**Kick-off: 10G short-reach SFP+ transceiver**

Data-centre operators need a plug-in optical transceiver that joins a switch port to a duplex multimode fibre cord. Technicians swap it from the front aisle while the switch runs. We plan 200,000 a year.

**It must fit**
- SFP+ cage (SFF-8432): module section 13.55 x 8.55 mm, 47.5 mm from stop to rear, in a 14 x 8.95 mm cage. The latch face is open at least 11.9 mm wide from 37 mm back, for the host connector.
- Cage latch: a spring tongue with a hole, lifted by about 5 N. Whatever engages it has its holding face 2.45 to 2.65 mm behind the stop, stands 0.40 to 0.75 mm out, and lies within 2.65 x 2.6 mm.
- Host connector (SFF-8431): 20 contacts at 0.8 mm pitch on a card 9.2 x 1.0 mm, ending 3.2 mm inside the rear.
- Two LC plugs (IEC 61754-20): ports 4.69 mm square, 6.25 mm apart, ferrule stop 9.9 mm behind the latch catch.

**Targets**
- 10.3125 Gb/s at 850 nm over 300 m of OM3 fibre; Class 1 laser.
- 3.3 V, at most 1 W, case at 0 to 70 °C.
- Shell grounded to the cage on all four sides, within 10 mm of the stop.
- Latch holds 90 N without damage.
- Released by one finger, without tools, with at most 10 N. It then pulls out by its own handle, which may take 12.5 N.
- It can't be released with a cord plugged in, and the release stays shut by itself.
- With the release shut, the part outside the cage is at most 10 mm long and 14 mm wide, and stands at most 2.5 mm beyond the shell's upper and lower faces.
- At most 25 g.

We make optical modules and assemble them by hand at benches. Metal parts must come off their tools ready for finishing; we can't machine them one by one.

## Design

## 1.9 mm between port and latch face

I measure x rearward from the cage stop, and z from the face opposite the latch up to the latch face at 8.55 mm.

The LC plugs fix the layout. With their axes at z = 4.3, a 4.69 mm port reaches z = 6.65. That leaves 1.9 mm for the port roof, the latch and its release.

The load cases are:
- 90 N on the latch
- 12.5 N on the handle
- 5 N from the cage's tongue
- about 5 N from each plug's spring
- at most 1 W of heat

## Choices that set the layout

| Question | Chosen | Alternative, and why it loses |
|---|---|---|
| Latch | Fixed post; a slider lifts the tongue off it | A sinking post 0.65 high spends 0.65 of the 1.9 mm on travel. The other 1.25 must hold lever, pivot and port roof, and the pivot carries 90 N |
| Handle | Bail that swings across the ports | A push button or pull tab can be worked with a cord in place |
| Shell | Open trough and cover | In a closed sleeve, the optics' 4.0 mm flange and 5.2 mm barrel can't pass a shield wall with 3.05 mm openings |
| Shell material | Cast zinc | Folded sheet needs a separate block for ports and catches |
| Optics to board | Flexible tails | Pins soldered straight to the board pass plug forces and misalignment into the joints |
| Cage contact | Sprung steel strip | A conductive rubber gasket would have to slide through a gap of about 0.2 mm at every swap |

## A post that stays put

The post is cast into the cover: 1.8 x 2.0 mm in plan, 0.65 high, with its upright face at x = 2.6. Its base is about 2.4 mm² after rounding and draft, so 90 N gives 90 / 2.4 = 38 MPa of shear. Bending adds 90 x 0.33 / 0.7 = 42 MPa at its face.

The cover passes this load to the body through two M1.6 screws and the rear guard walls. If the screws took it all, a core of 1.08 mm² would see 45 / 1.08 = 42 MPa.

## Lifting the tongue in a 90° swing

The bail turns on 1.1 mm journals in 1.25 mm grooves. Its crank pushes a slider 2.25 mm rearward. Two prongs, one on each side of the post, climb 17.5° ramps, which raise the keels by 2.25 x tan 17.5° = 0.71 mm. The slider tilts about 6°, and a 25° wedge on each prong lifts the tongue. I estimate 0.76 to 0.93 mm at the tongue's hole, against a post of 0.65.

The cover's roof slopes at the same 6° and holds the slider's front down. With the bail shut, the prongs lie under the shell's face, so the tongue can drop fully.

The return spring has 16 active coils of 0.25 mm wire, 1.45 mm outside. Its rate is 70,000 x 0.25⁴ / (8 x 1.2³ x 16) = 1.24 N/mm. It is 9.35 mm free and 7.8 fitted, so it presses with 1.9 N shut and 4.7 N after the stroke. It is then 5.55 mm long, against 4.5 solid with its closed ends.

A leaf in each bail arm carries a dimple that clicks into the nose. At 1.0 x 0.45 mm and 6.9 mm long, it bends 0.15 mm with about 2.1 N. The root stress is 2.1 x 6.9 / 0.034 = about 430 MPa, so the bail is hardened steel.

## Optics seated on metal, not on solder

A wall 0.95 mm thick crosses the shell behind the ports. The body forms its lower half and a retainer its upper half. Each optic's flange bears on the front of the wall, so the plug's spring pushes into metal. Behind the wall, a 1.0 mm O-ring sits in 0.8 mm and draws the flange back when the plug is pulled. The tails keep a slack loop.

Ground fingers on the card reach x = 43.8, supply 43.4 and signals 43.0, so ground connects first during a live swap.

## Heat and shielding

The transceiver chip gives off 0.5 W. A 4.5 mm square pad of 3 W/mK fills the 0.55 mm to the cover: 0.00055 / (3 x 0.0045²) = 9 K/W, or 4.5 K. The cage and the host's air take the heat from there.

A collar of 0.12 mm strip wraps both castings and ends at x = 10. It has 17 arched fingers and measures 14.43 mm across them, so each side finger bends about 0.2 mm in the cage. The castings' seam is lapped by 0.5 mm.

## Pieces and how they are made

| Piece | Material | Process and what it asks |
|---|---|---|
| Body | Zinc, nickel-plated | Die casting with three slides; 0.25° draft in the ports, screw holes cored blind |
| Cover | Zinc, nickel-plated | Die casting; windows open along the pull, countersinks cored |
| Release slider | Zinc, nickel-plated, with a dry PTFE film of 0.01 mm | Die casting; blunt prong tips; film sprayed on after plating and dried in air |
| Optics retainer | Zinc, nickel-plated | Die casting; straight pull |
| Bail | 42CrMo4 steel, 44 HRC, nickel-plated | Metal injection moulding; flat front to sinter on, slides for the leaf slits |
| Return spring | 304 stainless wire | Automatic coiling; closed ends |
| EMI collar | 301 spring steel | Progressive die; reliefs between fingers |
| Board | FR4, six layers | Etched, routed, bevelled; parts reflowed |
| Thermal pad, board cushion | Filled silicone, 0.75 | Die-cut from one sheet |
| Label | Polyester, 0.1 | Die-cut; round corners |

Bought: both optical subassemblies with their tails, the transceiver chip, the O-rings and two thread-forming M1.6 x 2.5 screws. The screws cut out tapping.

## Bench order

1. Solder the optics, with O-rings and tails, to the finished board.
2. Lower the set into the body and press in the retainer.
3. Drop in the opened bail and click it shut.
4. Slide in the spring, hold it short with a pick through the slider's fork, and lay the slider down.
5. Stick pad and cushion in the cover, hook its rear under the guard walls, swing it down and drive the screws.
6. Slide the spread collar on from the rear until it snaps, then test the module and label it.

## Check against the brief

- **Cage section and length:** met, 13.55 x 8.55 and 47.5 mm. The collar's band measures 13.61 x 8.61, which still clears the 14 x 8.95 mm cage.
- **Connector opening:** met, 12.2 mm wide at the top and 11.95 at the floor, from x = 36.8 (11.9 and 37 asked).
- **Latch geometry:** nominally met, 0.65 high and 1.8 x 2.0 mm. Draft puts the face at up to 2.62, just 0.03 inside its limit, so the die must be corrected to measured castings.
- **Card and LC interfaces:** met in nominal size, though draft widens the ports to 4.77 mm just inside the mouth's lead-in; plug fit and casting spread to be measured.
- **Grounding:** position met, with fingers on all four sides by x = 10. Contact force to be tested against SFF-8432; I estimate 3 to 5 N a side, at a high finger stress of 800 to 1,000 MPa, which the strip's temper must bear.
- **90 N retention:** to be tested. Shear and bending in the post, and shear in the screws, are near 40 MPa each. Above a friction of about 0.5, which dry nickel on nickel can exceed, the slider may not return by itself in the cage; the tongue then stays off the post and nothing holds the module. So the slider wears a dry PTFE film, with a friction of about 0.2 at most. That is an angle of 11.3°, below the ramps' 17.5° and the tilted wedges' 25 - 6 = 19°, so the tongue's own load helps the slider back. Before release, its return over repeated swaps, as the film wears, and the shielding must be tested in the cage.
- **12.5 N pull:** strength met; each journal sees 6.25 / 0.95 = 6.6 MPa of shear. The grip, 3.3 x 0.7 mm over a 12.5 mm span, bends with at most 12.5 x 12.5 / 4 / 0.27 = 145 MPa; the strips beside the leaves see up to about 230. The hardened steel yields above 1,000. The pull that collar and connector need is to be measured.
- **10 N release:** to be tested. I estimate 3 to 7 N for the click and 2 to 6 N for the swing, but up to 10 N with dry, rough faces. A cage with a kick-out spring adds to that; above 10 N, the dimples must be lower if the click is to blame, or the sliding faces smoother if the swing is.
- **No release with a cord in:** to be tested; the grip meets a plug at about 40°. The slider has then moved 0.95 mm and risen 0.95 x tan 17.5° = 0.30, against a post of 0.65. The wedges' extra lift is to be checked in the cage.
- **Stays shut:** to be tested, on the dimples.
- **Outside the cage:** met, 9.1 long, 13.85 wide and about 2.1 proud at most, with the bail's play (10, 14 and 2.5 allowed).
- **Mass:** met, about 19 g of 25, so zinc is light enough.
- **Power:** met by budget, 0.8 W of 1; chip and optics take 0.62.
- **Bit rate, range, laser class, 0 to 70 °C:** to be tested.
- **200,000 a year, no single machining:** machining met, as every metal part leaves its tool in shape; bench time per module, and so the number of benches, is to be worked out.

Weak spots that remain:
- The tongue clears the post by only about 0.1 mm at worst. The casting spread must be added up before tooling, and the ramps raised if it uses that up.
- The rear seam can open 0.08 mm, less the plating, which the lap covers.
- The open bail's stops lie at most 1.45 mm from its hinge and its grip about 10.4 mm, so a push that forces the grip past 90° presses at least seven times as hard on the stops; the strength of their rails is to be worked out.
- The shell isn't watertight.
- The chip's pin order must be checked before boards are ordered.

design.py (build123d, millimetres) builds the pieces and their assembly, and ends with product, the parts list, where each made piece names the folder of its shop programs. Its other words: bodies: what moves as one, the first standing still; joins: how the copies of a body hold; joints: a tree, each at 0 in the pose drawn; holds_by: the pair that keeps a setting, or hand, or load; flexible: thin and springy; stops: copies that meet at the end of a range; followers: pushed along until they touch; springs: their two ends; order: each copy with the way it comes from, and how far; show: about six seconds of the product at work; stands: false if it is held, hung or bolted down; mounted: what a wall, door or bench holds; part_of: the larger machine; limbs: a latch, tab or flap that bends as part of its piece; yearly: how many are made in a year; spec: the ratings, loads, sizes and flows of such a product; turn: leaves its place by turning; tools: tool points with their payload.

FILE: design.py
"""10GBASE-SR SFP+ transceiver. In its pieces x runs from the stop shoulder to the card edge, and z toward the label."""
from math import cos, radians, sin, tan

from build123d import *


PLAY, GAP, DRAFT, EDGE_R, CORNER_R = 0.05, 0.1, 1, 0.2, 0.4

# Shell: SFP+ module, SFF-8432
WIDTH, HEIGHT, LENGTH = 13.55, 8.55, 47.5
OPENING_X, OPENING_W = 36.8, 12.2
POST_X, POST_L, POST_W, POST_H, POST_FLAT, POST_FLANK = 2.6, 2.0, 2.0, 0.65, 0.75, 0.5
NOSE_X, NOSE_W, NECK_X, NECK_W, EAR_R = -8.9, 13.7, -5.7, 12.3, 0.5
NOSE_LOW, NOSE_SEAM, NOSE_TOP, BLOCK_X = -1.1, 9.35, 10.35, -1.2
FLOOR, SEAM, CEILING, INSIDE_W = 0.9, 6.9, 7.6, 11.9
LAP_X, LAP_T, LAP_Z = 4.6, 0.6, 6.4
GUARD_X, GUARD_RAKE, GUARD_SLOPE, GUARD_R, TAIL_CHAMFER = 35.2, 0.5, 3.3, 1.5, 0.55
HOOK_L, HOOK_TOP, HOOK_ANGLE, HOOK_PLAY = 1.0, 7.9, 20, 0.08
TAIL_WALL, TAIL_FLOOR = 0.8, 1.3
POCKET_X, POCKET_PITCH, POCKET_L, POCKET_W, POCKET_R = 42.0, 5.4, 8.6, 4.85, 1.2
LABEL_X, LABEL_L, LABEL_W, LABEL_R, LABEL_T = 23.2, 23.6, 9.6, 1.4, 0.1
RECESS_L, RECESS_W, RECESS_DEEP = 24.2, 10.3, 0.2
SCREW_X, SCREW_Y, HEAD_D, CROSS_L, CROSS_W = -3.1, 4.45, 2.4, 1.5, 0.4
SCREW_D, SCREW_PITCH, SCREW_L, PILOT_D, PILOT_DEEP = 1.6, 0.35, 2.5, 1.45, 2.05
STEP_X = BLOCK_X + GAP

# Ports: duplex LC, IEC 61754-20; their draft is slight, so that they keep the standard's size along the plug
LC_PITCH, LC_PORT, LC_FERRULE, LC_STOP = 6.25, 4.69, 1.25, 9.9
AXIS_Z, CATCH_X, WINDOW_X, PORT_DRAFT, PORT_R, LEAD_IN = 4.3, -7.0, -2.5, 0.25, 0.3, 0.15
KEYWAY_W, PASSAGE_W, PASSAGE_Z, PASSAGE_H, LEVER_W = 3.4, 4.5, 0.75, 1.0, 2.6
BULKHEAD_X, BULKHEAD_T, SADDLE_D = 2.55, 0.95, 3.05
RETAINER_TOP, PIP_X, PIP_D, PIP_H, PIP_PITCH = 7.3, 3.0, 0.3, 0.08, 3.5
GROOVE_D, GROOVE_W, FLANGE_D, FLANGE_T, RING_CORD = 3.0, 1.75, 4.0, 0.7, 1.0
SLEEVE_X, SLEEVE_D, BARREL_D, BARREL_END, CAN_D, CAN_END = -1.0, 2.9, 5.2, 8.5, 4.7, 10.0
PINS, PIN_D, PIN_L, PIN_CIRCLE = 5, 0.45, 0.7, 2.54
FLEX_W, FLEX_T, FLEX_R, FLEX_LOOP, FLEX_PITCH, FLEX_END = 3.8, 0.1, 1.0, 2.25, 0.6, 13.8
ROOF_Z, BULKHEAD_END = AXIS_Z + LC_PORT / 2 + PLAY, BULKHEAD_X + BULKHEAD_T

# Board: 20-contact card edge, SFF-8431
BOARD_T, CARD_W, CARD_END, CARD_BEVEL = 1.0, 9.2, LENGTH - 3.2, 0.25
CONTACT_PITCH, CONTACT_W, CONTACT_SHIFT, CONTACT_X = 0.8, 0.6, 0.2, 40.1
SIGNAL_END, POWER_END, GROUND_END = 43.0, 43.4, 43.8
BOARD_TOP = HEIGHT - 2.25
BOARD_Z = BOARD_TOP - BOARD_T
BOARD_X, BOARD_W, BOARD_SHOULDER, BOARD_R = 12.0, 11.6, 35.4, 0.5
LEDGE_XS, LEDGE_L, LEDGE_W, KEY_X, KEY_R = (15.5, 34.2), 2.0, 0.6, 30.5, 0.65
CHIP_X, CHIP_W, CHIP_H, PAD_W, PAD_R, PAD_T = 21.5, 5.0, 0.75, 4.5, 0.5, 0.75
CUSHION_X, CUSHION_L, CUSHION_W, SQUEEZE = 35.2, 1.6, 8.0, 0.2

# Bail, with a sprung dimple in each arm
PIVOT_X, JOURNAL_D, EYE_R, ARM_T, SWING = -7.55, 1.1, 1.45, 0.65, 90
CRANK_W, CHEEK_T, BAR_T, CAM_X, CAM_W, CAM_R = 6.1, 0.5, 0.5, -1.0, 4.2, 0.25
NOTCH_W, BRIDGE_X, BRIDGE_W = 7.0, -4.9, 5.3
BEARING_D, CHEEK_H, CAM_Z, GRIP_T, HEEL_H = 1.25, 0.6, 1.15, 0.7, 3.0
LEAF_ROOT, LEAF_L, LEAF_W, LEAF_T, LEAF_SLIT = -1.8, 7.5, 1.0, 0.45, 0.3
DIMPLE_Z, DIMPLE_D, DIMPLE_TIP, DIMPLE_H = -8.7, 0.95, 0.15, 0.25
PIVOT_Z, ARM_Y = NOSE_SEAM - BEARING_D / 2, NECK_W / 2 + GAP

# Release slider: its prongs lie sunk in the shell, and climb two ramps as the cam pushes them in
SLIDER_W, LIP_END, PRONG_W, PRONG_X = 4.6, -7.25, 0.75, 1.15
SLIDER_Z, SLIDER_T, FORK_X, LIP_LEAN = 8.4, 0.65, -3.5, 7
CREST_X, CREST_Z, CLIMB, PRONG_SLOPE, WEDGE_SLOPE = 1.45, 8.15, 17.5, 12, 25
STROKE, TILT, OVERRUN, TAB_X = 2.25, 6, 0.1, -7.6
SPRING_D, SPRING_WIRE, SPRING_COILS, SPRING_FREE, SPRING_Z, BORE_D = 1.45, 0.25, 16, 9.35, 7.65, 1.6
LUG_X, LUG_L, LUG_W = 0.2, 0.6, 1.1
WELL_W, WELL_Z, RAMP_X, RAMP_L, SLOT_X, SLOT_Y = 5.4, 8.05, 3.5, 0.7, 1.6, 1.35
SPRING_L, PRONG_Y = LUG_X - TAB_X, (SLIDER_W - PRONG_W) / 2
TUNNEL_Z = NOSE_SEAM - BRIDGE_X * tan(radians(TILT))
KEEL_Z, TOE_Z = (CREST_Z - (CREST_X - x) * tan(radians(CLIMB)) for x in (STEP_X, PRONG_X))
LIP_X, FOOT_X = (PIVOT_X + CAM_X + CAM_R / cos(radians(LIP_LEAN)) + (z - PIVOT_Z - CAM_Z) * tan(radians(LIP_LEAN)) for z in (NOSE_TOP, SLIDER_Z))
UNDERSIDE = [(FOOT_X, SLIDER_Z), (FORK_X, SLIDER_Z), (STEP_X, KEEL_Z), (PRONG_X, TOE_Z)]

# EMI collar
STRIP_T, BEND_R, SEAT_X, SPINE_GAP = 0.12, 0.5, 10.15, 0.25
SEAT_DEEP = 0.09
RELIEF_X, RELIEF_DEEP = 2.4, 0.3
BAND_X, BAND_END, FLAP_Y, FLAP_STEP_X = 4.4, 10.0, 2.65, 5.2
FINGER_W, FINGER_PITCH, FINGER_ROOT, FINGER_CREST, FINGER_TIP = 1.3, 1.7, 4.2, 1.5, 0.6
FINGER_RISE, FINGER_FALL, FINGER_R, FLAP_FINGER_Y = 9, 11, 1.0, 4.7
FLAP_FINGERS = (2, FINGER_W, FINGER_PITCH)  # a row: count, width, pitch
SIDE_FINGERS, TOP_FINGERS = (4, 1.65, 1.95), (5, FINGER_W, 2.5)
LANCE_X, LANCE_W, LANCE_Y, LANCE_L, LANCE_ANGLE, LANCE_GAP = 8.0, 1.45, 4.75, 0.75, 20, 0.45
CUT_ROOT, CUT_END, CATCH_DEEP = 4.55, 5.85, 0.35
CLAW_W, CLAW_Y, CLAW_L, CLAW_HOLE_L, CLAW_HOLE_W = 1.05, 1.5, 0.7, 1.65, 1.15
SEAT_W, SEAT_H = WIDTH - 2 * SEAT_DEEP, HEIGHT - 2 * SEAT_DEEP
FLAP_EDGE = FLAP_FINGER_Y - (FINGER_PITCH + FINGER_W) / 2

SIDES = (1, -1)
LEDGES = [(x, s * BOARD_W / 2) for x in LEDGE_XS for s in SIDES]
SUB = Mode.SUBTRACT


def span(x0, x1, width, y=0):
    """A rectangle from x0 to x1, centred on y."""
    with Locations(((x0 + x1) / 2, y)):
        Rectangle(x1 - x0, width)


def block(x0, x1, width, z0, z1, y=0, mode=Mode.ADD):
    """A box from x0 to x1 and from z0 to z1, centred on y."""
    with Locations(((x0 + x1) / 2, y, (z0 + z1) / 2)):
        Box(x1 - x0, width, z1 - z0, mode=mode)


def pocket(x0, x1, width, mouth, floor, y=0, mode=SUB):
    """A cored pocket from x0 to x1, centred on y, which narrows from its mouth to its floor."""
    rim = Face.make_rect(x1 - x0, width, Plane(((x0 + x1) / 2, y, mouth)))
    extrude(rim, floor - mouth, taper=DRAFT, mode=mode)


def outline(*points):
    Polygon(*points, align=None)


def level(part, z):
    """The largest flat face at a height."""
    return part.faces().filter_by(Plane.XY).filter_by_position(Axis.Z, z - 0.001, z + 0.001).sort_by(SortBy.AREA)[-1]


def strip(points, radius, thickness):
    """The section of a bent strip about its middle line; radius is the inside one."""
    with BuildSketch() as section:
        with BuildLine():
            FilletPolyline(*points, radius=radius + thickness / 2)
        trace(line_width=thickness)
    return section.sketch


def collar_seat():
    """The shallow band that the collar lies in, deeper where its fingers' tips dip; to be cut from both castings."""
    with BuildPart() as seat:
        for length, deep in ((SEAT_X, SEAT_DEEP), (RELIEF_X, RELIEF_DEEP)):
            with BuildSketch(Plane.YZ), Locations((0, HEIGHT / 2)):
                Rectangle(WIDTH + 1, HEIGHT + 1)
                RectangleRounded(WIDTH - 2 * deep, HEIGHT - 2 * deep, BEND_R, mode=SUB)
            extrude(amount=length)
    return seat.part


def dimple():
    """The cone on the bail's leaf, about the journals' axis."""
    return Location((0, ARM_Y, DIMPLE_Z), (90, 0, 0)) * Solid.make_cone(DIMPLE_D / 2, DIMPLE_TIP / 2, DIMPLE_H)


def dimple_seats():
    seat = Pos(PIVOT_X, -PLAY, PIVOT_Z) * dimple()
    return [seat, seat.mirror(Plane.XZ)]


def port_cores():
    """Both LC ports: lead-in, square for the plug's frame, keyway for its latch, passage for the latch's ears."""
    depth, front = BULKHEAD_X - NOSE_X, Plane.YZ.offset(NOSE_X)
    mouth = LC_PORT - 2 * NOSE_X * tan(radians(PORT_DRAFT))
    with BuildPart() as cores:
        with BuildSketch(front), GridLocations(LC_PITCH, 0, 2, 1):
            with Locations((0, AXIS_Z)):
                RectangleRounded(mouth, mouth, PORT_R)
            with Locations((0, FLOOR)):
                Rectangle(KEYWAY_W + GAP, AXIS_Z - FLOOR, align=(Align.CENTER, Align.MIN))
        extrude(amount=depth, taper=PORT_DRAFT)
        with BuildSketch(front), GridLocations(LC_PITCH, 0, 2, 1), Locations((0, PASSAGE_Z)):
            Rectangle(PASSAGE_W, PASSAGE_H)
        extrude(amount=WINDOW_X - NOSE_X, taper=PORT_DRAFT)
        with BuildSketch(front), GridLocations(LC_PITCH - LEAD_IN, 0, 2, 1), Locations((0, AXIS_Z)):
            Rectangle(mouth + LEAD_IN, mouth + 2 * LEAD_IN)
        extrude(amount=3 * LEAD_IN, taper=30)
    return cores.part


def slider_tunnel():
    """Room for the slider and its prongs. The roof rises at the slider's tilt; its low end holds the slider's front down."""
    with BuildPart() as tunnel:
        pocket(NECK_X, STEP_X, BRIDGE_W - GAP, SEAM, NOSE_TOP, mode=Mode.ADD)
        for s in SIDES:
            pocket(BLOCK_X, SLOT_X, WELL_W / 2 - SLOT_Y, SEAM, NOSE_TOP, s * (WELL_W / 2 + SLOT_Y) / 2, Mode.ADD)
        split(bisect_by=Plane((0, 0, TUNNEL_Z)).rotated((0, -TILT, 0)), keep=Keep.BOTTOM)
    return tunnel.part


def make_body():
    hook_end = (GUARD_X + HOOK_L, HOOK_TOP - HOOK_L * tan(radians(HOOK_ANGLE)))
    with BuildPart() as body:
        # trough, with the guard walls beside the card and their sloping hooks
        with BuildSketch(Plane.XZ) as side:
            outline((0, 0), (LENGTH, 0), (LENGTH - GAP, HEIGHT - GUARD_SLOPE), (LENGTH - GUARD_SLOPE, HEIGHT),
                    (GUARD_X + GUARD_RAKE, HEIGHT), (GUARD_X, HOOK_TOP), hook_end, (GUARD_X + HOOK_L, SEAM), (0, SEAM))
            fillet(side.vertices().group_by(Axis.Y)[-1].sort_by(Axis.X)[-1], GUARD_R)
        extrude(amount=WIDTH / 2, both=True)
        fillet([e for e in body.edges().filter_by(Plane.XZ) if e.center().Z < GAP or e.center().Z > SEAM and e.center().X > OPENING_X], EDGE_R)
        add(collar_seat(), mode=SUB)
        block(0, OPENING_X, OPENING_W, SEAM, HEIGHT, mode=SUB)
        pocket(OPENING_X - GAP, LENGTH + 1, OPENING_W, HEIGHT, TAIL_FLOOR)
        with BuildSketch(Plane.XY.offset(TAIL_FLOOR)), Locations((POCKET_X, 0)), GridLocations(0, POCKET_PITCH, 1, 2):
            RectangleRounded(POCKET_L, POCKET_W, POCKET_R)
        extrude(amount=FLOOR - TAIL_FLOOR, taper=15, mode=SUB)
        # room for the board, with keys for its notches and ledges under it
        with BuildSketch(Plane.XY.offset(SEAM)) as room:
            span(BULKHEAD_END - PLAY, OPENING_X - TAIL_WALL, INSIDE_W)
            fillet(room.vertices(), CORNER_R)
        extrude(amount=FLOOR - SEAM, taper=DRAFT, mode=SUB)
        fillet(level(body, FLOOR).edges(), CORNER_R - GAP)
        pocket(GUARD_X, OPENING_X + 1, CARD_W + 3 * GAP, SEAM, BOARD_Z - 2 * GAP)
        with BuildSketch(Plane.XY.offset(BOARD_Z)), Locations(*LEDGES):
            RectangleRounded(LEDGE_L, 2 * LEDGE_W, CORNER_R)
        extrude(amount=FLOOR - BOARD_Z, taper=-DRAFT)
        with Locations((KEY_X, 0, (FLOOR + BOARD_TOP) / 2)), GridLocations(0, BOARD_W, 1, 2):
            Cone(KEY_R + GAP, KEY_R, BOARD_TOP - FLOOR)
        # nose
        with BuildSketch(Plane.XZ):
            outline((NECK_X, NOSE_LOW), (0, NOSE_LOW), (0, SEAM), (BLOCK_X, SEAM), (BLOCK_X - GAP, NOSE_SEAM), (NECK_X, NOSE_SEAM))
        extrude(amount=NOSE_W / 2, both=True)
        block(NOSE_X, NECK_X, NECK_W, NOSE_LOW, NOSE_SEAM)
        fillet(level(body, NOSE_LOW).edges().filter_by(Axis.X), EDGE_R)
        # LC ports with their catches
        add(port_cores(), mode=SUB)
        for s in SIDES:
            pocket(NOSE_X - 1, CATCH_X + 1, LEVER_W, NOSE_LOW, FLOOR, s * LC_PITCH / 2)
            pocket(CATCH_X, WINDOW_X, PASSAGE_W + GAP, NOSE_LOW, FLOOR, s * LC_PITCH / 2)
            pocket(BLOCK_X, BULKHEAD_X + GAP, LC_PORT + 2 * GAP, SEAM, AXIS_Z + FLANGE_D / 2, s * LC_PITCH / 2)
        # seat for the retainer, and saddles for the optics with a lead-in for their O-rings
        block(BLOCK_X, BULKHEAD_END + 1, INSIDE_W, ROOF_Z, SEAM, mode=SUB)
        pocket(BULKHEAD_X - PLAY, BULKHEAD_END + 1, INSIDE_W - PLAY, ROOF_Z, AXIS_Z)
        chamfer(level(body, AXIS_Z).edges().filter_by(Axis.Y).sort_by(Axis.X)[-1], LEAD_IN)
        with BuildSketch(Plane.YZ.offset(BULKHEAD_X - GAP)), Locations((0, AXIS_Z)), GridLocations(LC_PITCH, 0, 2, 1):
            Circle(SADDLE_D / 2)
        extrude(amount=GROOVE_W, mode=SUB)
        # rails that guide the slider and stop the open bail, and room for the crank's cheeks and the prongs' keels
        rail = PIVOT_Z + EYE_R
        block(PIVOT_X + CHEEK_H, NECK_X - GAP, NOTCH_W - 2 * GAP, NOSE_SEAM, rail)
        pocket(NOSE_X - 1, 0, SLIDER_W + 2 * GAP + PLAY, rail, SLIDER_Z)
        for s in SIDES:
            pocket(NOSE_X - 1, PIVOT_X + CHEEK_H, CHEEK_T + 3 * GAP, rail, PIVOT_Z - CHEEK_H - 2 * GAP, s * (CRANK_W - CHEEK_T - GAP) / 2)
            pocket(NECK_X + 2 * GAP, 0, PRONG_W + 2 * GAP, SLIDER_Z, KEEL_Z - PLAY, s * PRONG_Y)
        # journal grooves, dimple seats, spring channel and blind screw holes
        with BuildSketch(*[Plane.XZ.offset(s * NOSE_W / 2) for s in SIDES]):
            SlotCenterPoint((PIVOT_X, NOSE_SEAM), (PIVOT_X, PIVOT_Z), BEARING_D)
        extrude(amount=(NOSE_W - CRANK_W) / 2, both=True, mode=SUB)
        add(dimple_seats(), mode=SUB)
        with BuildSketch(Plane.YZ):
            SlotCenterPoint((0, SLIDER_Z), (0, SPRING_Z), BORE_D)
        extrude(amount=NOSE_X, mode=SUB)
        with BuildSketch(Plane.XY.offset(NOSE_SEAM)), Locations((SCREW_X, 0)), GridLocations(0, 2 * SCREW_Y, 1, 2):
            Circle(PILOT_D / 2)
        extrude(amount=-PILOT_DEEP, taper=DRAFT, mode=SUB)
        # lug for the spring
        with BuildSketch(Plane.XY.offset(ROOF_Z)):
            span(LUG_X, LUG_X + LUG_L, LUG_W)
        extrude(amount=SLIDER_Z - ROOF_Z, taper=DRAFT / 2)
    return body.part

def make_cover():
    wedge = [(x, HOOK_TOP - HOOK_PLAY - (x - GUARD_X) * tan(radians(HOOK_ANGLE))) for x in (GUARD_X + HOOK_L - 2 * GAP, GUARD_X - 1)]
    with BuildPart() as cover:
        # lid and rear wall
        with BuildSketch(Plane.XY.offset(SEAM)):
            span(-GAP, GUARD_X - GAP, WIDTH)
        extrude(amount=HEIGHT - SEAM, taper=DRAFT / 2)
        fillet(level(cover, HEIGHT).edges().filter_by(Axis.X), EDGE_R)
        block(GUARD_X - 1, OPENING_X, OPENING_W - 2 * GAP, SEAM, HEIGHT)
        chamfer(level(cover, HEIGHT).edges().sort_by(Axis.X)[-1], TAIL_CHAMFER)
        # sloping tongues with room for the plating; cushion and pad press them up against the guard walls' hooks
        with BuildSketch(Plane.XZ):
            outline(*[(x, SEAM) for x, _ in reversed(wedge)], *wedge)
        extrude(amount=(WIDTH - GAP) / 2, both=True)
        # lip that laps the seam inside the body's walls
        with BuildSketch(Plane.XY.offset(SEAM)):
            span(LAP_X, OPENING_X - TAIL_WALL - CORNER_R, INSIDE_W - GAP)
            span(GUARD_X, OPENING_X, CARD_W + GAP)
        extrude(amount=LAP_Z - SEAM, taper=2 * DRAFT)
        # collar seat, with the spine that stands between the collar's flaps
        add(collar_seat(), mode=SUB)
        with BuildSketch(Plane.XY.offset(CEILING)):
            span(0, FLAP_STEP_X - GAP, 2 * (FLAP_EDGE - SPINE_GAP))
            span(0, SEAT_X, 2 * (FLAP_Y - SPINE_GAP))
        extrude(amount=HEIGHT - CEILING)
        # nose plate, with ears over the bail's journals
        with BuildSketch(Plane.XY.offset(SEAM)) as plate:
            span(NECK_X, 0, NOSE_W)
            fillet(plate.vertices(), CORNER_R)
        extrude(amount=NOSE_TOP - SEAM, taper=DRAFT / 2)
        fillet(level(cover, NOSE_TOP).edges(), EDGE_R)
        block(NOSE_X, BRIDGE_X, NECK_W, NOSE_SEAM, NOSE_TOP)
        fillet(level(cover, NOSE_TOP).edges().sort_by(Axis.X)[0], EAR_R)
        pocket(NOSE_X - 1, STEP_X, NOSE_W + 1, SEAM, NOSE_SEAM)
        pocket(NOSE_X - 1, NECK_X, NOTCH_W, NOSE_SEAM, NOSE_TOP)
        pocket(NOSE_X - 1, BRIDGE_X, BRIDGE_W, NOSE_SEAM, NOSE_TOP)
        with Locations((SCREW_X, 0, NOSE_TOP)), GridLocations(0, 2 * SCREW_Y, 1, 2):
            CounterSinkHole(SCREW_D / 2 + GAP, HEAD_D / 2 + PLAY, counter_sink_angle=90)
        # inside: rooms for the retainer, the board's parts, its cushion and the slider
        pocket(NECK_X, LAP_X, INSIDE_W, SEAM, RETAINER_TOP + PIP_H)
        pocket(LAP_X - GAP, CUSHION_X - CUSHION_L / 2, INSIDE_W - GAP - 2 * LAP_T, LAP_Z, CEILING)
        pocket(KEY_X, CUSHION_X + CUSHION_L / 2 + 2 * GAP, CUSHION_W + 2 * GAP, LAP_Z, BOARD_TOP + PAD_T - SQUEEZE)
        add(slider_tunnel(), mode=SUB)
        # well for the cage's tongue, and openings for the spring and its lug
        with BuildSketch(Plane.XZ):
            outline((0, WELL_Z), (RAMP_X, WELL_Z), (RAMP_X + RAMP_L, HEIGHT), (0, HEIGHT))
        extrude(amount=WELL_W / 2, both=True, mode=SUB)
        pocket(0, LUG_X + LUG_L + 2 * GAP, WELL_W - GAP, SEAM, HEIGHT)
        with BuildSketch(Plane.YZ.offset(BLOCK_X)):
            SlotCenterPoint((0, SEAM), (0, SPRING_Z), BORE_D)
        extrude(amount=LUG_X - BLOCK_X, mode=SUB)
        # retention post, SFF-8432
        flank, tip, top = POST_X + POST_FLANK, POST_X + POST_L, HEIGHT + POST_H
        block(flank, RAMP_X + RAMP_L, POST_W + GAP, WELL_Z, HEIGHT)
        with BuildSketch(Plane.XY.offset(WELL_Z)) as post:
            outline((POST_X, -POST_W / 2), (flank, -POST_W / 2), (tip, 0), (flank, POST_W / 2), (POST_X, POST_W / 2))
            fillet(post.vertices(), EDGE_R)
        extrude(amount=top - WELL_Z, taper=DRAFT)
        with BuildSketch(Plane.XZ):
            outline((POST_X + POST_FLAT, top), (tip, HEIGHT), (tip, top))
        extrude(amount=POST_W, both=True, mode=SUB)
        # catches for the collar's lances and claws, and the label's recess
        for s in SIDES:
            pocket(LANCE_X - LANCE_W / 2 - LANCE_GAP, LANCE_X + LANCE_W / 2 + LANCE_GAP, LANCE_Y + LANCE_L - CUT_ROOT + GAP,
                   HEIGHT, HEIGHT - CATCH_DEEP, s * (LANCE_Y + LANCE_L + CUT_ROOT) / 2)
            pocket(SEAT_X - CLAW_HOLE_L, SEAT_X, CLAW_HOLE_W, HEIGHT, SEAM, s * (CLAW_Y - GAP + CLAW_HOLE_W / 2))
        with BuildSketch(Plane.XY.offset(HEIGHT)), Locations((LABEL_X, 0)):
            RectangleRounded(RECESS_L, RECESS_W, CORNER_R)
        extrude(amount=-RECESS_DEEP, taper=2 * DRAFT, mode=SUB)
    return cover.part


def make_bail():
    """About its journals' axis, y."""
    grip, heel, journal = NOSE_LOW - 2 * GAP - PIVOT_Z, NECK_X - PIVOT_X, JOURNAL_D / 2
    low, back, top = SLIDER_Z + 2 * GAP - PIVOT_Z, BAR_T - EYE_R, CAM_Z + CAM_R
    with BuildPart() as bail:
        # arms and grip; the heels stop the closed bail on the nose
        with BuildSketch(Plane.XZ):
            outline((-EYE_R, 0), (-EYE_R, grip - GRIP_T), (heel, grip - GRIP_T), (heel, grip + HEEL_H), (EYE_R, grip + 2 * HEEL_H), (EYE_R, 0))
            Circle(EYE_R)
        extrude(amount=ARM_Y + ARM_T, both=True)
        fillet(bail.edges().filter_by(Axis.X).group_by(Axis.Z)[0], GRIP_T)
        fillet(bail.faces().filter_by(Plane.XZ).edges(), EDGE_R)
        block(-2 * EYE_R, 2 * EYE_R, 2 * ARM_Y, grip, 2 * EYE_R, mode=SUB)
        # a leaf in each arm, whose dimple clicks into the nose
        for s in SIDES:
            block(-LEAF_W / 2 - LEAF_SLIT, LEAF_W / 2 + LEAF_SLIT, ARM_T, LEAF_ROOT - LEAF_L - LEAF_SLIT, LEAF_ROOT, s * (ARM_Y + ARM_T / 2), SUB)
        block(-LEAF_W / 2, LEAF_W / 2, LEAF_T, LEAF_ROOT - LEAF_L, LEAF_ROOT, ARM_Y + LEAF_T / 2)
        add(dimple())
        # journals and crank cheeks
        with BuildSketch(Plane.XZ.offset(-ARM_Y)):
            Circle(journal)
        extrude(amount=ARM_Y - CRANK_W / 2 + CHEEK_T)
        with BuildSketch(Plane.XZ.offset(-CRANK_W / 2)):
            outline((-EYE_R, -journal), (0, -journal), (0, journal), (-CAM_R, CHEEK_H), (-EYE_R, CHEEK_H))
        extrude(amount=CHEEK_T)
        mirror(about=Plane.XZ)
        # crank bar, with the cam that drives the slider's lip
        block(-EYE_R, back, CRANK_W, low, CHEEK_H)
        with BuildSketch(Plane.XZ):
            outline((-EYE_R, low), (back, low), (back, CAM_Z), (CAM_X, top), (-EYE_R, top))
            with Locations((CAM_X, CAM_Z)):
                Circle(CAM_R)
        extrude(amount=CAM_W / 2, both=True)
    return bail.part


def make_slider():
    top, slope, wedge = SLIDER_Z + SLIDER_T, tan(radians(PRONG_SLOPE)), tan(radians(WEDGE_SLOPE))
    with BuildPart() as slider:
        # plate with the lip in front; behind the stop shoulder the prongs lie under the shell's face
        # a steeper wedge on each prong comes out of the tunnel and lifts the cage's tongue right over the keel
        with BuildSketch(Plane.XZ):
            outline(*UNDERSIDE, (PRONG_X, HEIGHT - PRONG_X * slope), (0, HEIGHT), ((HEIGHT - top) / wedge, top),
                    (LIP_END + PLAY, top), (LIP_END, NOSE_TOP), (LIP_X, NOSE_TOP))
        extrude(amount=SLIDER_W / 2, both=True)
        draft(slider.faces().filter_by(Plane.XZ), Plane.XY.offset(SLIDER_Z), DRAFT / 2)
        fillet(level(slider, NOSE_TOP).edges(), GAP)
        # fork, which leaves two prongs
        with BuildSketch(Plane.XY.offset(top)) as fork:
            span(FORK_X, PRONG_X + 1, SLIDER_W - 2 * PRONG_W)
            fillet(fork.vertices(), EDGE_R)
        extrude(amount=KEEL_Z - GAP - top, taper=DRAFT / 2, mode=SUB)
        # tab for the spring
        with BuildSketch(Plane.YZ.offset(TAB_X)), Locations((0, SPRING_Z)):
            Circle((SPRING_D - GAP) / 2)
            Rectangle(SPRING_D - GAP, SLIDER_Z - SPRING_Z, align=(Align.CENTER, Align.MIN))
        extrude(amount=FOOT_X - TAB_X)
    return slider.part


def make_spring():
    """The room that the coils take as fitted."""
    with BuildPart() as spring:
        with BuildSketch():
            Circle(SPRING_D / 2)
            Circle(SPRING_D / 2 - SPRING_WIRE, mode=SUB)
        extrude(amount=SPRING_L)
    return spring.part


def make_collar():
    """About the middle of the shell's section."""
    y, z, claw = (SEAT_W + STRIP_T) / 2, (SEAT_H + STRIP_T) / 2, CLAW_Y + STRIP_T / 2
    band = strip([(claw, z - CLAW_L), (claw, z), (y, z), (y, -z), (-y, -z), (-y, z), (-claw, z), (-claw, z - CLAW_L)], BEND_R, STRIP_T)
    dip = radians(LANCE_ANGLE)
    lance = strip([(CUT_ROOT, z), (LANCE_Y, z), (LANCE_Y + LANCE_L * cos(dip), z - LANCE_L * sin(dip))], BEND_R, STRIP_T)
    crest = STRIP_T / 2 + (FINGER_ROOT - FINGER_CREST) * tan(radians(FINGER_RISE))
    tip = crest - (FINGER_CREST - FINGER_TIP) * tan(radians(FINGER_FALL))
    arch = strip([(BAND_X, STRIP_T / 2), (FINGER_ROOT, STRIP_T / 2), (FINGER_CREST, crest), (FINGER_TIP, tip)], FINGER_R, STRIP_T)
    rows = [(Pos(Z=-SEAT_H / 2) * Rot(X=180), TOP_FINGERS)]
    for s in SIDES:
        rows += [(Pos(0, s * FLAP_FINGER_Y, SEAT_H / 2), FLAP_FINGERS), (Pos(0, s * SEAT_W / 2) * Rot(X=-90 * s), SIDE_FINGERS)]
    with BuildPart() as collar:
        extrude(Plane.YZ.offset(BAND_X) * band, BAND_END - BAND_X, dir=(1, 0, 0))
        # opening along the latch, and a U-shaped cut round each lance
        with BuildSketch():
            span(0, FLAP_STEP_X, 2 * FLAP_EDGE)
            span(0, BAND_END - CLAW_W, 2 * FLAP_Y)
            for s in SIDES:
                with Locations((LANCE_X, s * (CUT_ROOT + CUT_END) / 2)):
                    Rectangle(LANCE_W + 2 * LANCE_GAP, CUT_END - CUT_ROOT)
                with Locations((LANCE_X, s * CUT_ROOT)), GridLocations(LANCE_W + LANCE_GAP, 0, 2, 1):
                    Circle(LANCE_GAP / 2)
        extrude(amount=HEIGHT, mode=SUB)
        mirror(extrude(Plane.YZ.offset(LANCE_X) * lance, LANCE_W / 2, both=True), about=Plane.XZ)
        # arched fingers, with round reliefs between them
        for place, (count, width, pitch) in rows:
            finger = extrude(Plane.XZ * arch, width / 2, both=True, mode=Mode.PRIVATE)
            with Locations(place), GridLocations(0, pitch, 1, count):
                add(finger)
            with Locations(place * Pos(BAND_X)), GridLocations(0, pitch, 1, count - 1):
                Cylinder((pitch - width) / 2, 1, mode=SUB)
    return collar.part


def make_retainer():
    """The upper half of the shield's front wall, and the ports' roof, on which the prongs' ramps stand."""
    width = INSIDE_W - 2 * GAP
    with BuildPart() as retainer:
        for front, low in ((BULKHEAD_X, AXIS_Z), (STEP_X, ROOF_Z)):
            with BuildSketch(Plane.XY.offset(RETAINER_TOP)):
                span(front, BULKHEAD_END, width)
            extrude(amount=low - RETAINER_TOP, taper=DRAFT / 4)
        # lead-ins for the plugs and the O-rings, saddles, and room for the spring
        chamfer(level(retainer, ROOF_Z).edges().sort_by(Axis.X)[0], LEAD_IN)
        chamfer(level(retainer, AXIS_Z).edges().sort_by(Axis.X)[-1], LEAD_IN)
        with BuildSketch(Plane.YZ.offset(BULKHEAD_X)), Locations((0, AXIS_Z)), GridLocations(LC_PITCH, 0, 2, 1):
            Circle(SADDLE_D / 2)
        extrude(amount=GROOVE_W, mode=SUB)
        pocket(BLOCK_X, LUG_X + LUG_L + 2 * GAP, BORE_D, ROOF_Z, RETAINER_TOP)
        with BuildSketch(*[Plane.XZ.offset(s * PRONG_Y) for s in SIDES]):
            outline((STEP_X, RETAINER_TOP), (CREST_X, RETAINER_TOP), (CREST_X, CREST_Z), (STEP_X, KEEL_Z))
        extrude(amount=PRONG_W / 2, both=True)
        # pips that the cover crushes by the plating's thickness: they hold the retainer down and ground its edge
        with BuildSketch(Plane.XY.offset(RETAINER_TOP)), Locations((PIP_X, 0)), GridLocations(0, PIP_PITCH, 1, 4):
            Circle(PIP_D / 2)
        extrude(amount=PIP_H, taper=45)
    return retainer.part


def make_o_ring():
    with BuildPart() as ring:
        Torus((GROOVE_D + RING_CORD) / 2, RING_CORD / 2)
    return ring.part


def board_plan():
    with BuildSketch() as plan:
        span(BOARD_X, BOARD_SHOULDER, BOARD_W)
        span(BOARD_SHOULDER, CARD_END, CARD_W)
        fillet(plan.vertices().filter_by_position(Axis.X, BOARD_X, BOARD_SHOULDER), BOARD_R)
        with Locations((KEY_X, 0)), GridLocations(0, BOARD_W, 1, 2):
            Circle(KEY_R + GAP, mode=SUB)
    return plan.sketch


def make_board():
    with BuildPart() as board:
        extrude(board_plan(), BOARD_T)
        chamfer(board.edges().filter_by(Axis.Y).group_by(Axis.X)[-1], CARD_BEVEL)
    return board.part


def make_patch(length, width, radius, thickness):
    with BuildPart() as patch:
        with BuildSketch():
            RectangleRounded(length, width, radius)
        extrude(amount=thickness)
    return patch.part


def make_label():
    return make_patch(LABEL_L, LABEL_W, LABEL_R, LABEL_T)


def make_thermal_pad():
    return make_patch(PAD_W, PAD_W, PAD_R, PAD_T)


def make_cushion():
    return make_patch(CUSHION_L, CUSHION_W, PAD_R, PAD_T)


def make_chip():
    with BuildPart() as chip:
        block(-CHIP_W / 2, CHIP_W / 2, CHIP_W, 0, CHIP_H)
    return chip.part


def make_optic():
    """LC subassembly about its axis, x: ferrule sleeve, flange, groove, lens barrel and TO-46 can with its pins."""
    stop, flange, back, bore = CATCH_X + LC_STOP, BULKHEAD_X - FLANGE_T, BULKHEAD_X + GROOVE_W, LC_FERRULE / 2
    with BuildPart() as optic:
        with BuildSketch():
            outline((stop, 0), (stop, bore), (SLEEVE_X + 2 * LEAD_IN, bore), (SLEEVE_X, bore + 2 * LEAD_IN), (SLEEVE_X, SLEEVE_D / 2),
                    (flange, SLEEVE_D / 2), (flange, FLANGE_D / 2), (BULKHEAD_X, FLANGE_D / 2), (BULKHEAD_X, GROOVE_D / 2), (back, GROOVE_D / 2),
                    (back, BARREL_D / 2), (BARREL_END, BARREL_D / 2), (BARREL_END, CAN_D / 2), (CAN_END, CAN_D / 2), (CAN_END, 0))
        revolve(axis=Axis.X)
        with BuildSketch(Plane.YZ.offset(CAN_END)), PolarLocations(PIN_CIRCLE / 2, PINS, -90):
            Circle(PIN_D / 2)
        extrude(amount=PIN_L)
    return optic.part


def make_flex():
    """It rises from the can's pins and comes down in a slack loop onto the board's lands."""
    x, z = CAN_END + FLEX_T / 2, BOARD_TOP - AXIS_Z + FLEX_T / 2
    section = strip([(x, -FLEX_W / 2), (x, z + FLEX_LOOP), (x + FLEX_LOOP, z), (FLEX_END, z)], FLEX_R, FLEX_T)
    with BuildPart() as flex:
        extrude(Plane.XZ * section, FLEX_W / 2, both=True)
        with BuildSketch(Plane.YZ.offset(CAN_END)), PolarLocations(PIN_CIRCLE / 2, PINS, -90):
            Circle((PIN_D + PLAY) / 2)
        extrude(amount=FLEX_T, mode=SUB)
    return flex.part


def make_screw():
    """Countersunk precision screw with a cross recess; z = 0 is the top of its head."""
    with BuildPart() as screw:
        with BuildSketch(Plane.XZ):
            outline((0, 0), (0, -SCREW_L), (SCREW_D / 2, -SCREW_L), (SCREW_D / 2, (SCREW_D - HEAD_D) / 2), (HEAD_D / 2, 0))
        revolve(axis=Axis.Z)
        for plane in (Plane.XZ, Plane.YZ):
            with BuildSketch(plane):
                outline((-CROSS_L / 2, 0), (-CROSS_W / 2, -CROSS_L / 2), (CROSS_W / 2, -CROSS_L / 2), (CROSS_L / 2, 0))
            extrude(amount=CROSS_W / 2, both=True, mode=SUB)
    return screw.part


POSE = Location((0, 0, 7.3), (90, 0, 0))


def at(x, y, z):
    return list((POSE * Pos(x, y, z)).position)


def way(x, y, z):
    return [x, -z, y]


if __name__ == "__main__":
    optic, ring, flex, screw = make_optic(), make_o_ring(), make_flex(), make_screw()
    assembly = Compound(children=[
        POSE * make_body(),  # Body-1
        POSE * make_cover(),  # Cover-1
        POSE * Pos(PIVOT_X, 0, PIVOT_Z) * make_bail(),  # Bail-1
        POSE * make_slider(),  # Release slider-1
        POSE * Location((TAB_X, 0, SPRING_Z), (0, 90, 0)) * make_spring(),  # Return spring-1
        POSE * Pos(Z=HEIGHT / 2) * make_collar(),  # EMI spring collar-1
        POSE * Pos(Z=BOARD_Z) * make_board(),  # Board-1
        POSE * Pos(CHIP_X, 0, BOARD_TOP) * make_chip(),  # Transceiver chip-1
        POSE * Pos(CHIP_X, 0, BOARD_TOP + CHIP_H) * make_thermal_pad(),  # Thermal pad-1
        POSE * Pos(CUSHION_X, 0, BOARD_TOP) * make_cushion(),  # Board cushion-1
        POSE * Pos(0, -LC_PITCH / 2, AXIS_Z) * optic,  # TOSA-1
        POSE * Pos(0, LC_PITCH / 2, AXIS_Z) * optic,  # ROSA-1
        *[POSE * Location(((BULKHEAD_END + BULKHEAD_X + GROOVE_W) / 2, s * LC_PITCH / 2, AXIS_Z), (0, 90, 0)) * ring for s in SIDES],  # O-ring
        *[POSE * Pos(0, s * LC_PITCH / 2, AXIS_Z) * flex for s in SIDES],  # Flex tail
        POSE * make_retainer(),  # Optics retainer-1
        *[POSE * Location((SCREW_X, s * SCREW_Y, NOSE_TOP - PLAY), (0, 0, -20)) * screw for s in SIDES],  # Screw
        POSE * Pos(LABEL_X, 0, HEIGHT - RECESS_DEEP) * make_label(),  # Label-1
    ])

UP, DOWN, FRONT, REAR = way(0, 0, 1), way(0, 0, -1), way(-1, 0, 0), way(1, 0, 0)
BAIL_AXIS = {"at": at(PIVOT_X, 0, PIVOT_Z), "axis": way(0, 1, 0)}
DETENTS = ("upper detent", "lower detent")
product = {
    "name": "10GBASE-SR SFP+ optical transceiver",
    "yearly": 200000,

    "pieces": {
        "Body": {"folder": "body", "material": "zinc", "finish": "nickel"},
        "Cover": {"folder": "cover", "material": "zinc", "finish": "nickel"},
        "Bail": {"folder": "bail", "material": "alloy steel 42CrMo4", "finish": "nickel"},
        "Release slider": {"folder": "slider", "material": "zinc", "finish": "nickel"},  # under a dry PTFE film of 0.01 mm
        "Return spring": {"folder": "spring", "material": "stainless steel 304", "finish": "stainless steel"},
        "EMI spring collar": {"folder": "collar", "material": "stainless spring steel 301", "finish": "stainless steel", "flexible": True},
        "Board": {"folder": "board", "material": "FR4", "finish": "green"},
        "Optics retainer": {"folder": "retainer", "material": "zinc", "finish": "nickel"},
        "Thermal pad": {"folder": "thermal_pad", "material": "silicone", "finish": "grey rubber"},  # a ceramic-filled gap pad of 3 W/mK
        "Board cushion": {"folder": "cushion", "material": "silicone", "finish": "grey rubber"},  # cut from the gap pad's sheet
        "Label": {"folder": "label", "material": "PET", "finish": "#c2c4cf plastic"},
        "Transceiver chip": {"bought": "10G laser driver and limiting amplifier chip WQFN-40 5 x 5, 3.3 V 0.5 W", "finish": "black plastic", "grams": 0.07},
        "TOSA": {"bought": "LC TOSA, 850 nm 10G VCSEL with monitor diode in TO-46, 0.02 W", "finish": "#c98a22 plastic", "grams": 0.5},
        "ROSA": {"bought": "LC ROSA, 850 nm 10G PIN diode and amplifier in TO-46, 0.1 W", "finish": "#c98a22 plastic", "grams": 0.5},
        "O-ring": {"bought": "ORING 3x1", "material": "silicone", "finish": "grey rubber"},
        "Flex tail": {"bought": "polyimide flex tail for TO-46, 6 ways at 0.6", "finish": "#b8641c plastic", "grams": 0.01, "flexible": True},
        "Screw": {"bought": "countersunk cross-recess thread-forming precision screw M1.6 x 2.5, JCIS 10-70", "material": "steel", "finish": "nickel",
                  "threads": [{"male": True, "d": SCREW_D, "pitch": -SCREW_PITCH, "from": [0, 0, -0.5], "to": [0, 0, -SCREW_L]}]},
    },
    "bodies": {"shell": ["Body-1"], "bail": ["Bail-1"], "slider": ["Release slider-1"]},
    "joins": [["Transceiver chip-1", "Board-1", "solder"], ["Flex tail-1", "Board-1", "solder"], ["Flex tail-2", "Board-1", "solder"],
              ["ROSA-1", "Flex tail-1", "solder"], ["TOSA-1", "Flex tail-2", "solder"],
              ["EMI spring collar-1", "Cover-1", "snap"], ["Label-1", "Cover-1", "glue"],
              ["Thermal pad-1", "Cover-1", "glue"], ["Board cushion-1", "Cover-1", "glue"]],  # both cling by their own tack
    "joints": [{"name": "bail", "type": "hinge", "on": "shell", "moves": "bail", **BAIL_AXIS, "range": [0, SWING], "holds_by": ["Bail-1", "Body-1"]},
               {"name": "release", "type": "turn-slide", "on": "shell", "moves": "slider", "at": at(FOOT_X, 0, SLIDER_Z), "axis": REAR,
                "about": way(0, -1, 0), "range": {"slide": [0, STROKE + OVERRUN], "turn": [0, TILT]}}],
    "limbs": [{"name": name, "of": "Bail-1", "at": at(PIVOT_X, s * (ARM_Y + LEAF_T / 2), PIVOT_Z + LEAF_ROOT), "axis": way(s, 0, 0), "range": [0, 1.5],
               "box": [[-LEAF_W / 2 - GAP, s * ARM_Y - ARM_T, LEAF_ROOT - LEAF_L - GAP], [LEAF_W / 2 + GAP, s * ARM_Y + ARM_T, LEAF_ROOT]]}
              for name, s in zip(DETENTS, SIDES)],
    "stops": [{"joint": "bail", "at": 0, "between": ["Bail-1", "Body-1"]}, {"joint": "bail", "at": SWING, "between": ["Bail-1", "Body-1"]}],
    "followers": [{"joint": "release.slide", "between": ["Release slider-1", "Bail-1"], "toward": -1},
                  {"joint": "release.turn", "between": ["Release slider-1", "Optics retainer-1"], "toward": -1},
                  *[{"joint": name, "between": ["Bail-1", "Body-1"], "toward": -1} for name in DETENTS]],
    "springs": [{"copy": "Return spring-1", "from": ["slider", at(TAB_X, 0, SPRING_Z)], "to": ["shell", at(LUG_X, 0, SPRING_Z)]}],
    "order": [
        {"put": ["Body-1"]},
        {"group": "receiver", "steps": [{"put": ["ROSA-1"]}, {"put": ["O-ring-1"], "from": FRONT, "travel": 8},
                                        {"put": ["Flex tail-1"], "from": REAR, "travel": 5}]},
        {"group": "transmitter", "steps": [{"put": ["TOSA-1"]}, {"put": ["O-ring-2"], "from": FRONT, "travel": 8},
                                           {"put": ["Flex tail-2"], "from": REAR, "travel": 5}]},
        {"group": "engine", "steps": [{"put": ["Board-1"]}, {"put": ["Transceiver chip-1"], "from": UP, "travel": 5},
                                      {"put": ["@receiver"], "from": UP, "travel": 8}, {"put": ["@transmitter"], "from": UP, "travel": 8}]},
        {"put": ["@engine"], "from": UP, "travel": 12},
        {"put": ["Optics retainer-1"], "from": UP, "travel": 8},
        {"put": ["Bail-1"], "turn": {**BAIL_AXIS, "angle": SWING}, "from": UP, "travel": 6},
        {"put": ["Return spring-1"], "from": FRONT, "travel": 10},  # slid free into its channel, under the crank
        {"put": ["Release slider-1"], "path": [way(0.25, 0, 0.1), way(0, 0, 5)]},  # a pick in its open fork holds the spring short
        {"group": "lid", "steps": [{"put": ["Cover-1"]}, {"put": ["Thermal pad-1", "Board cushion-1"], "from": DOWN, "travel": 5}]},
        {"put": ["@lid"], "turn": {"at": at(GUARD_X + HOOK_L, 0, NOSE_TOP), "axis": way(0, 1, 0), "angle": 5.5}, "path": [way(-1.2, 0, 0.1), way(0, 0, 8)]},
        {"put": ["Screw-1", "Screw-2"], "from": UP, "travel": 6},
        {"put": ["EMI spring collar-1"], "from": REAR, "travel": 50},  # held spread until its claws drop into the cover
        {"put": ["Label-1"], "from": UP, "travel": 5},
    ],
    "show": [{"move": {"bail": SWING}, "seconds": 2}, {"move": {"bail": 0}, "seconds": 1},
             {"move": {"bail": SWING}, "seconds": 2}, {"move": {"bail": 0}, "seconds": 1}],
    "stands": False, "mounted": ["Body-1"], "part_of": "network switch",
    "spec": {"mates": [["Body-1", "SFP module"], ["Body-1", "LC adapter"]],
             "swap": {"pull": FRONT, "grip": "Bail-1", "release": "bail", "tools": False},
             "volts": 3.3, "watts": 0.8, "grams": 19,
             "work": [{"drive": "bail", "by": "finger", "out": "release.slide", "travel": STROKE, "newtons": 5}],  # against the cage's tongue
             "loads": [{"on": "Cover-1", "newtons": 90, "way": REAR, "at": at(POST_X, 0, HEIGHT + POST_H / 2)},  # retention, SFF-8432
                       {"joint": "bail", "newtons": 12.5}]},  # extraction, SFF-8432; it acts along the open bail
}
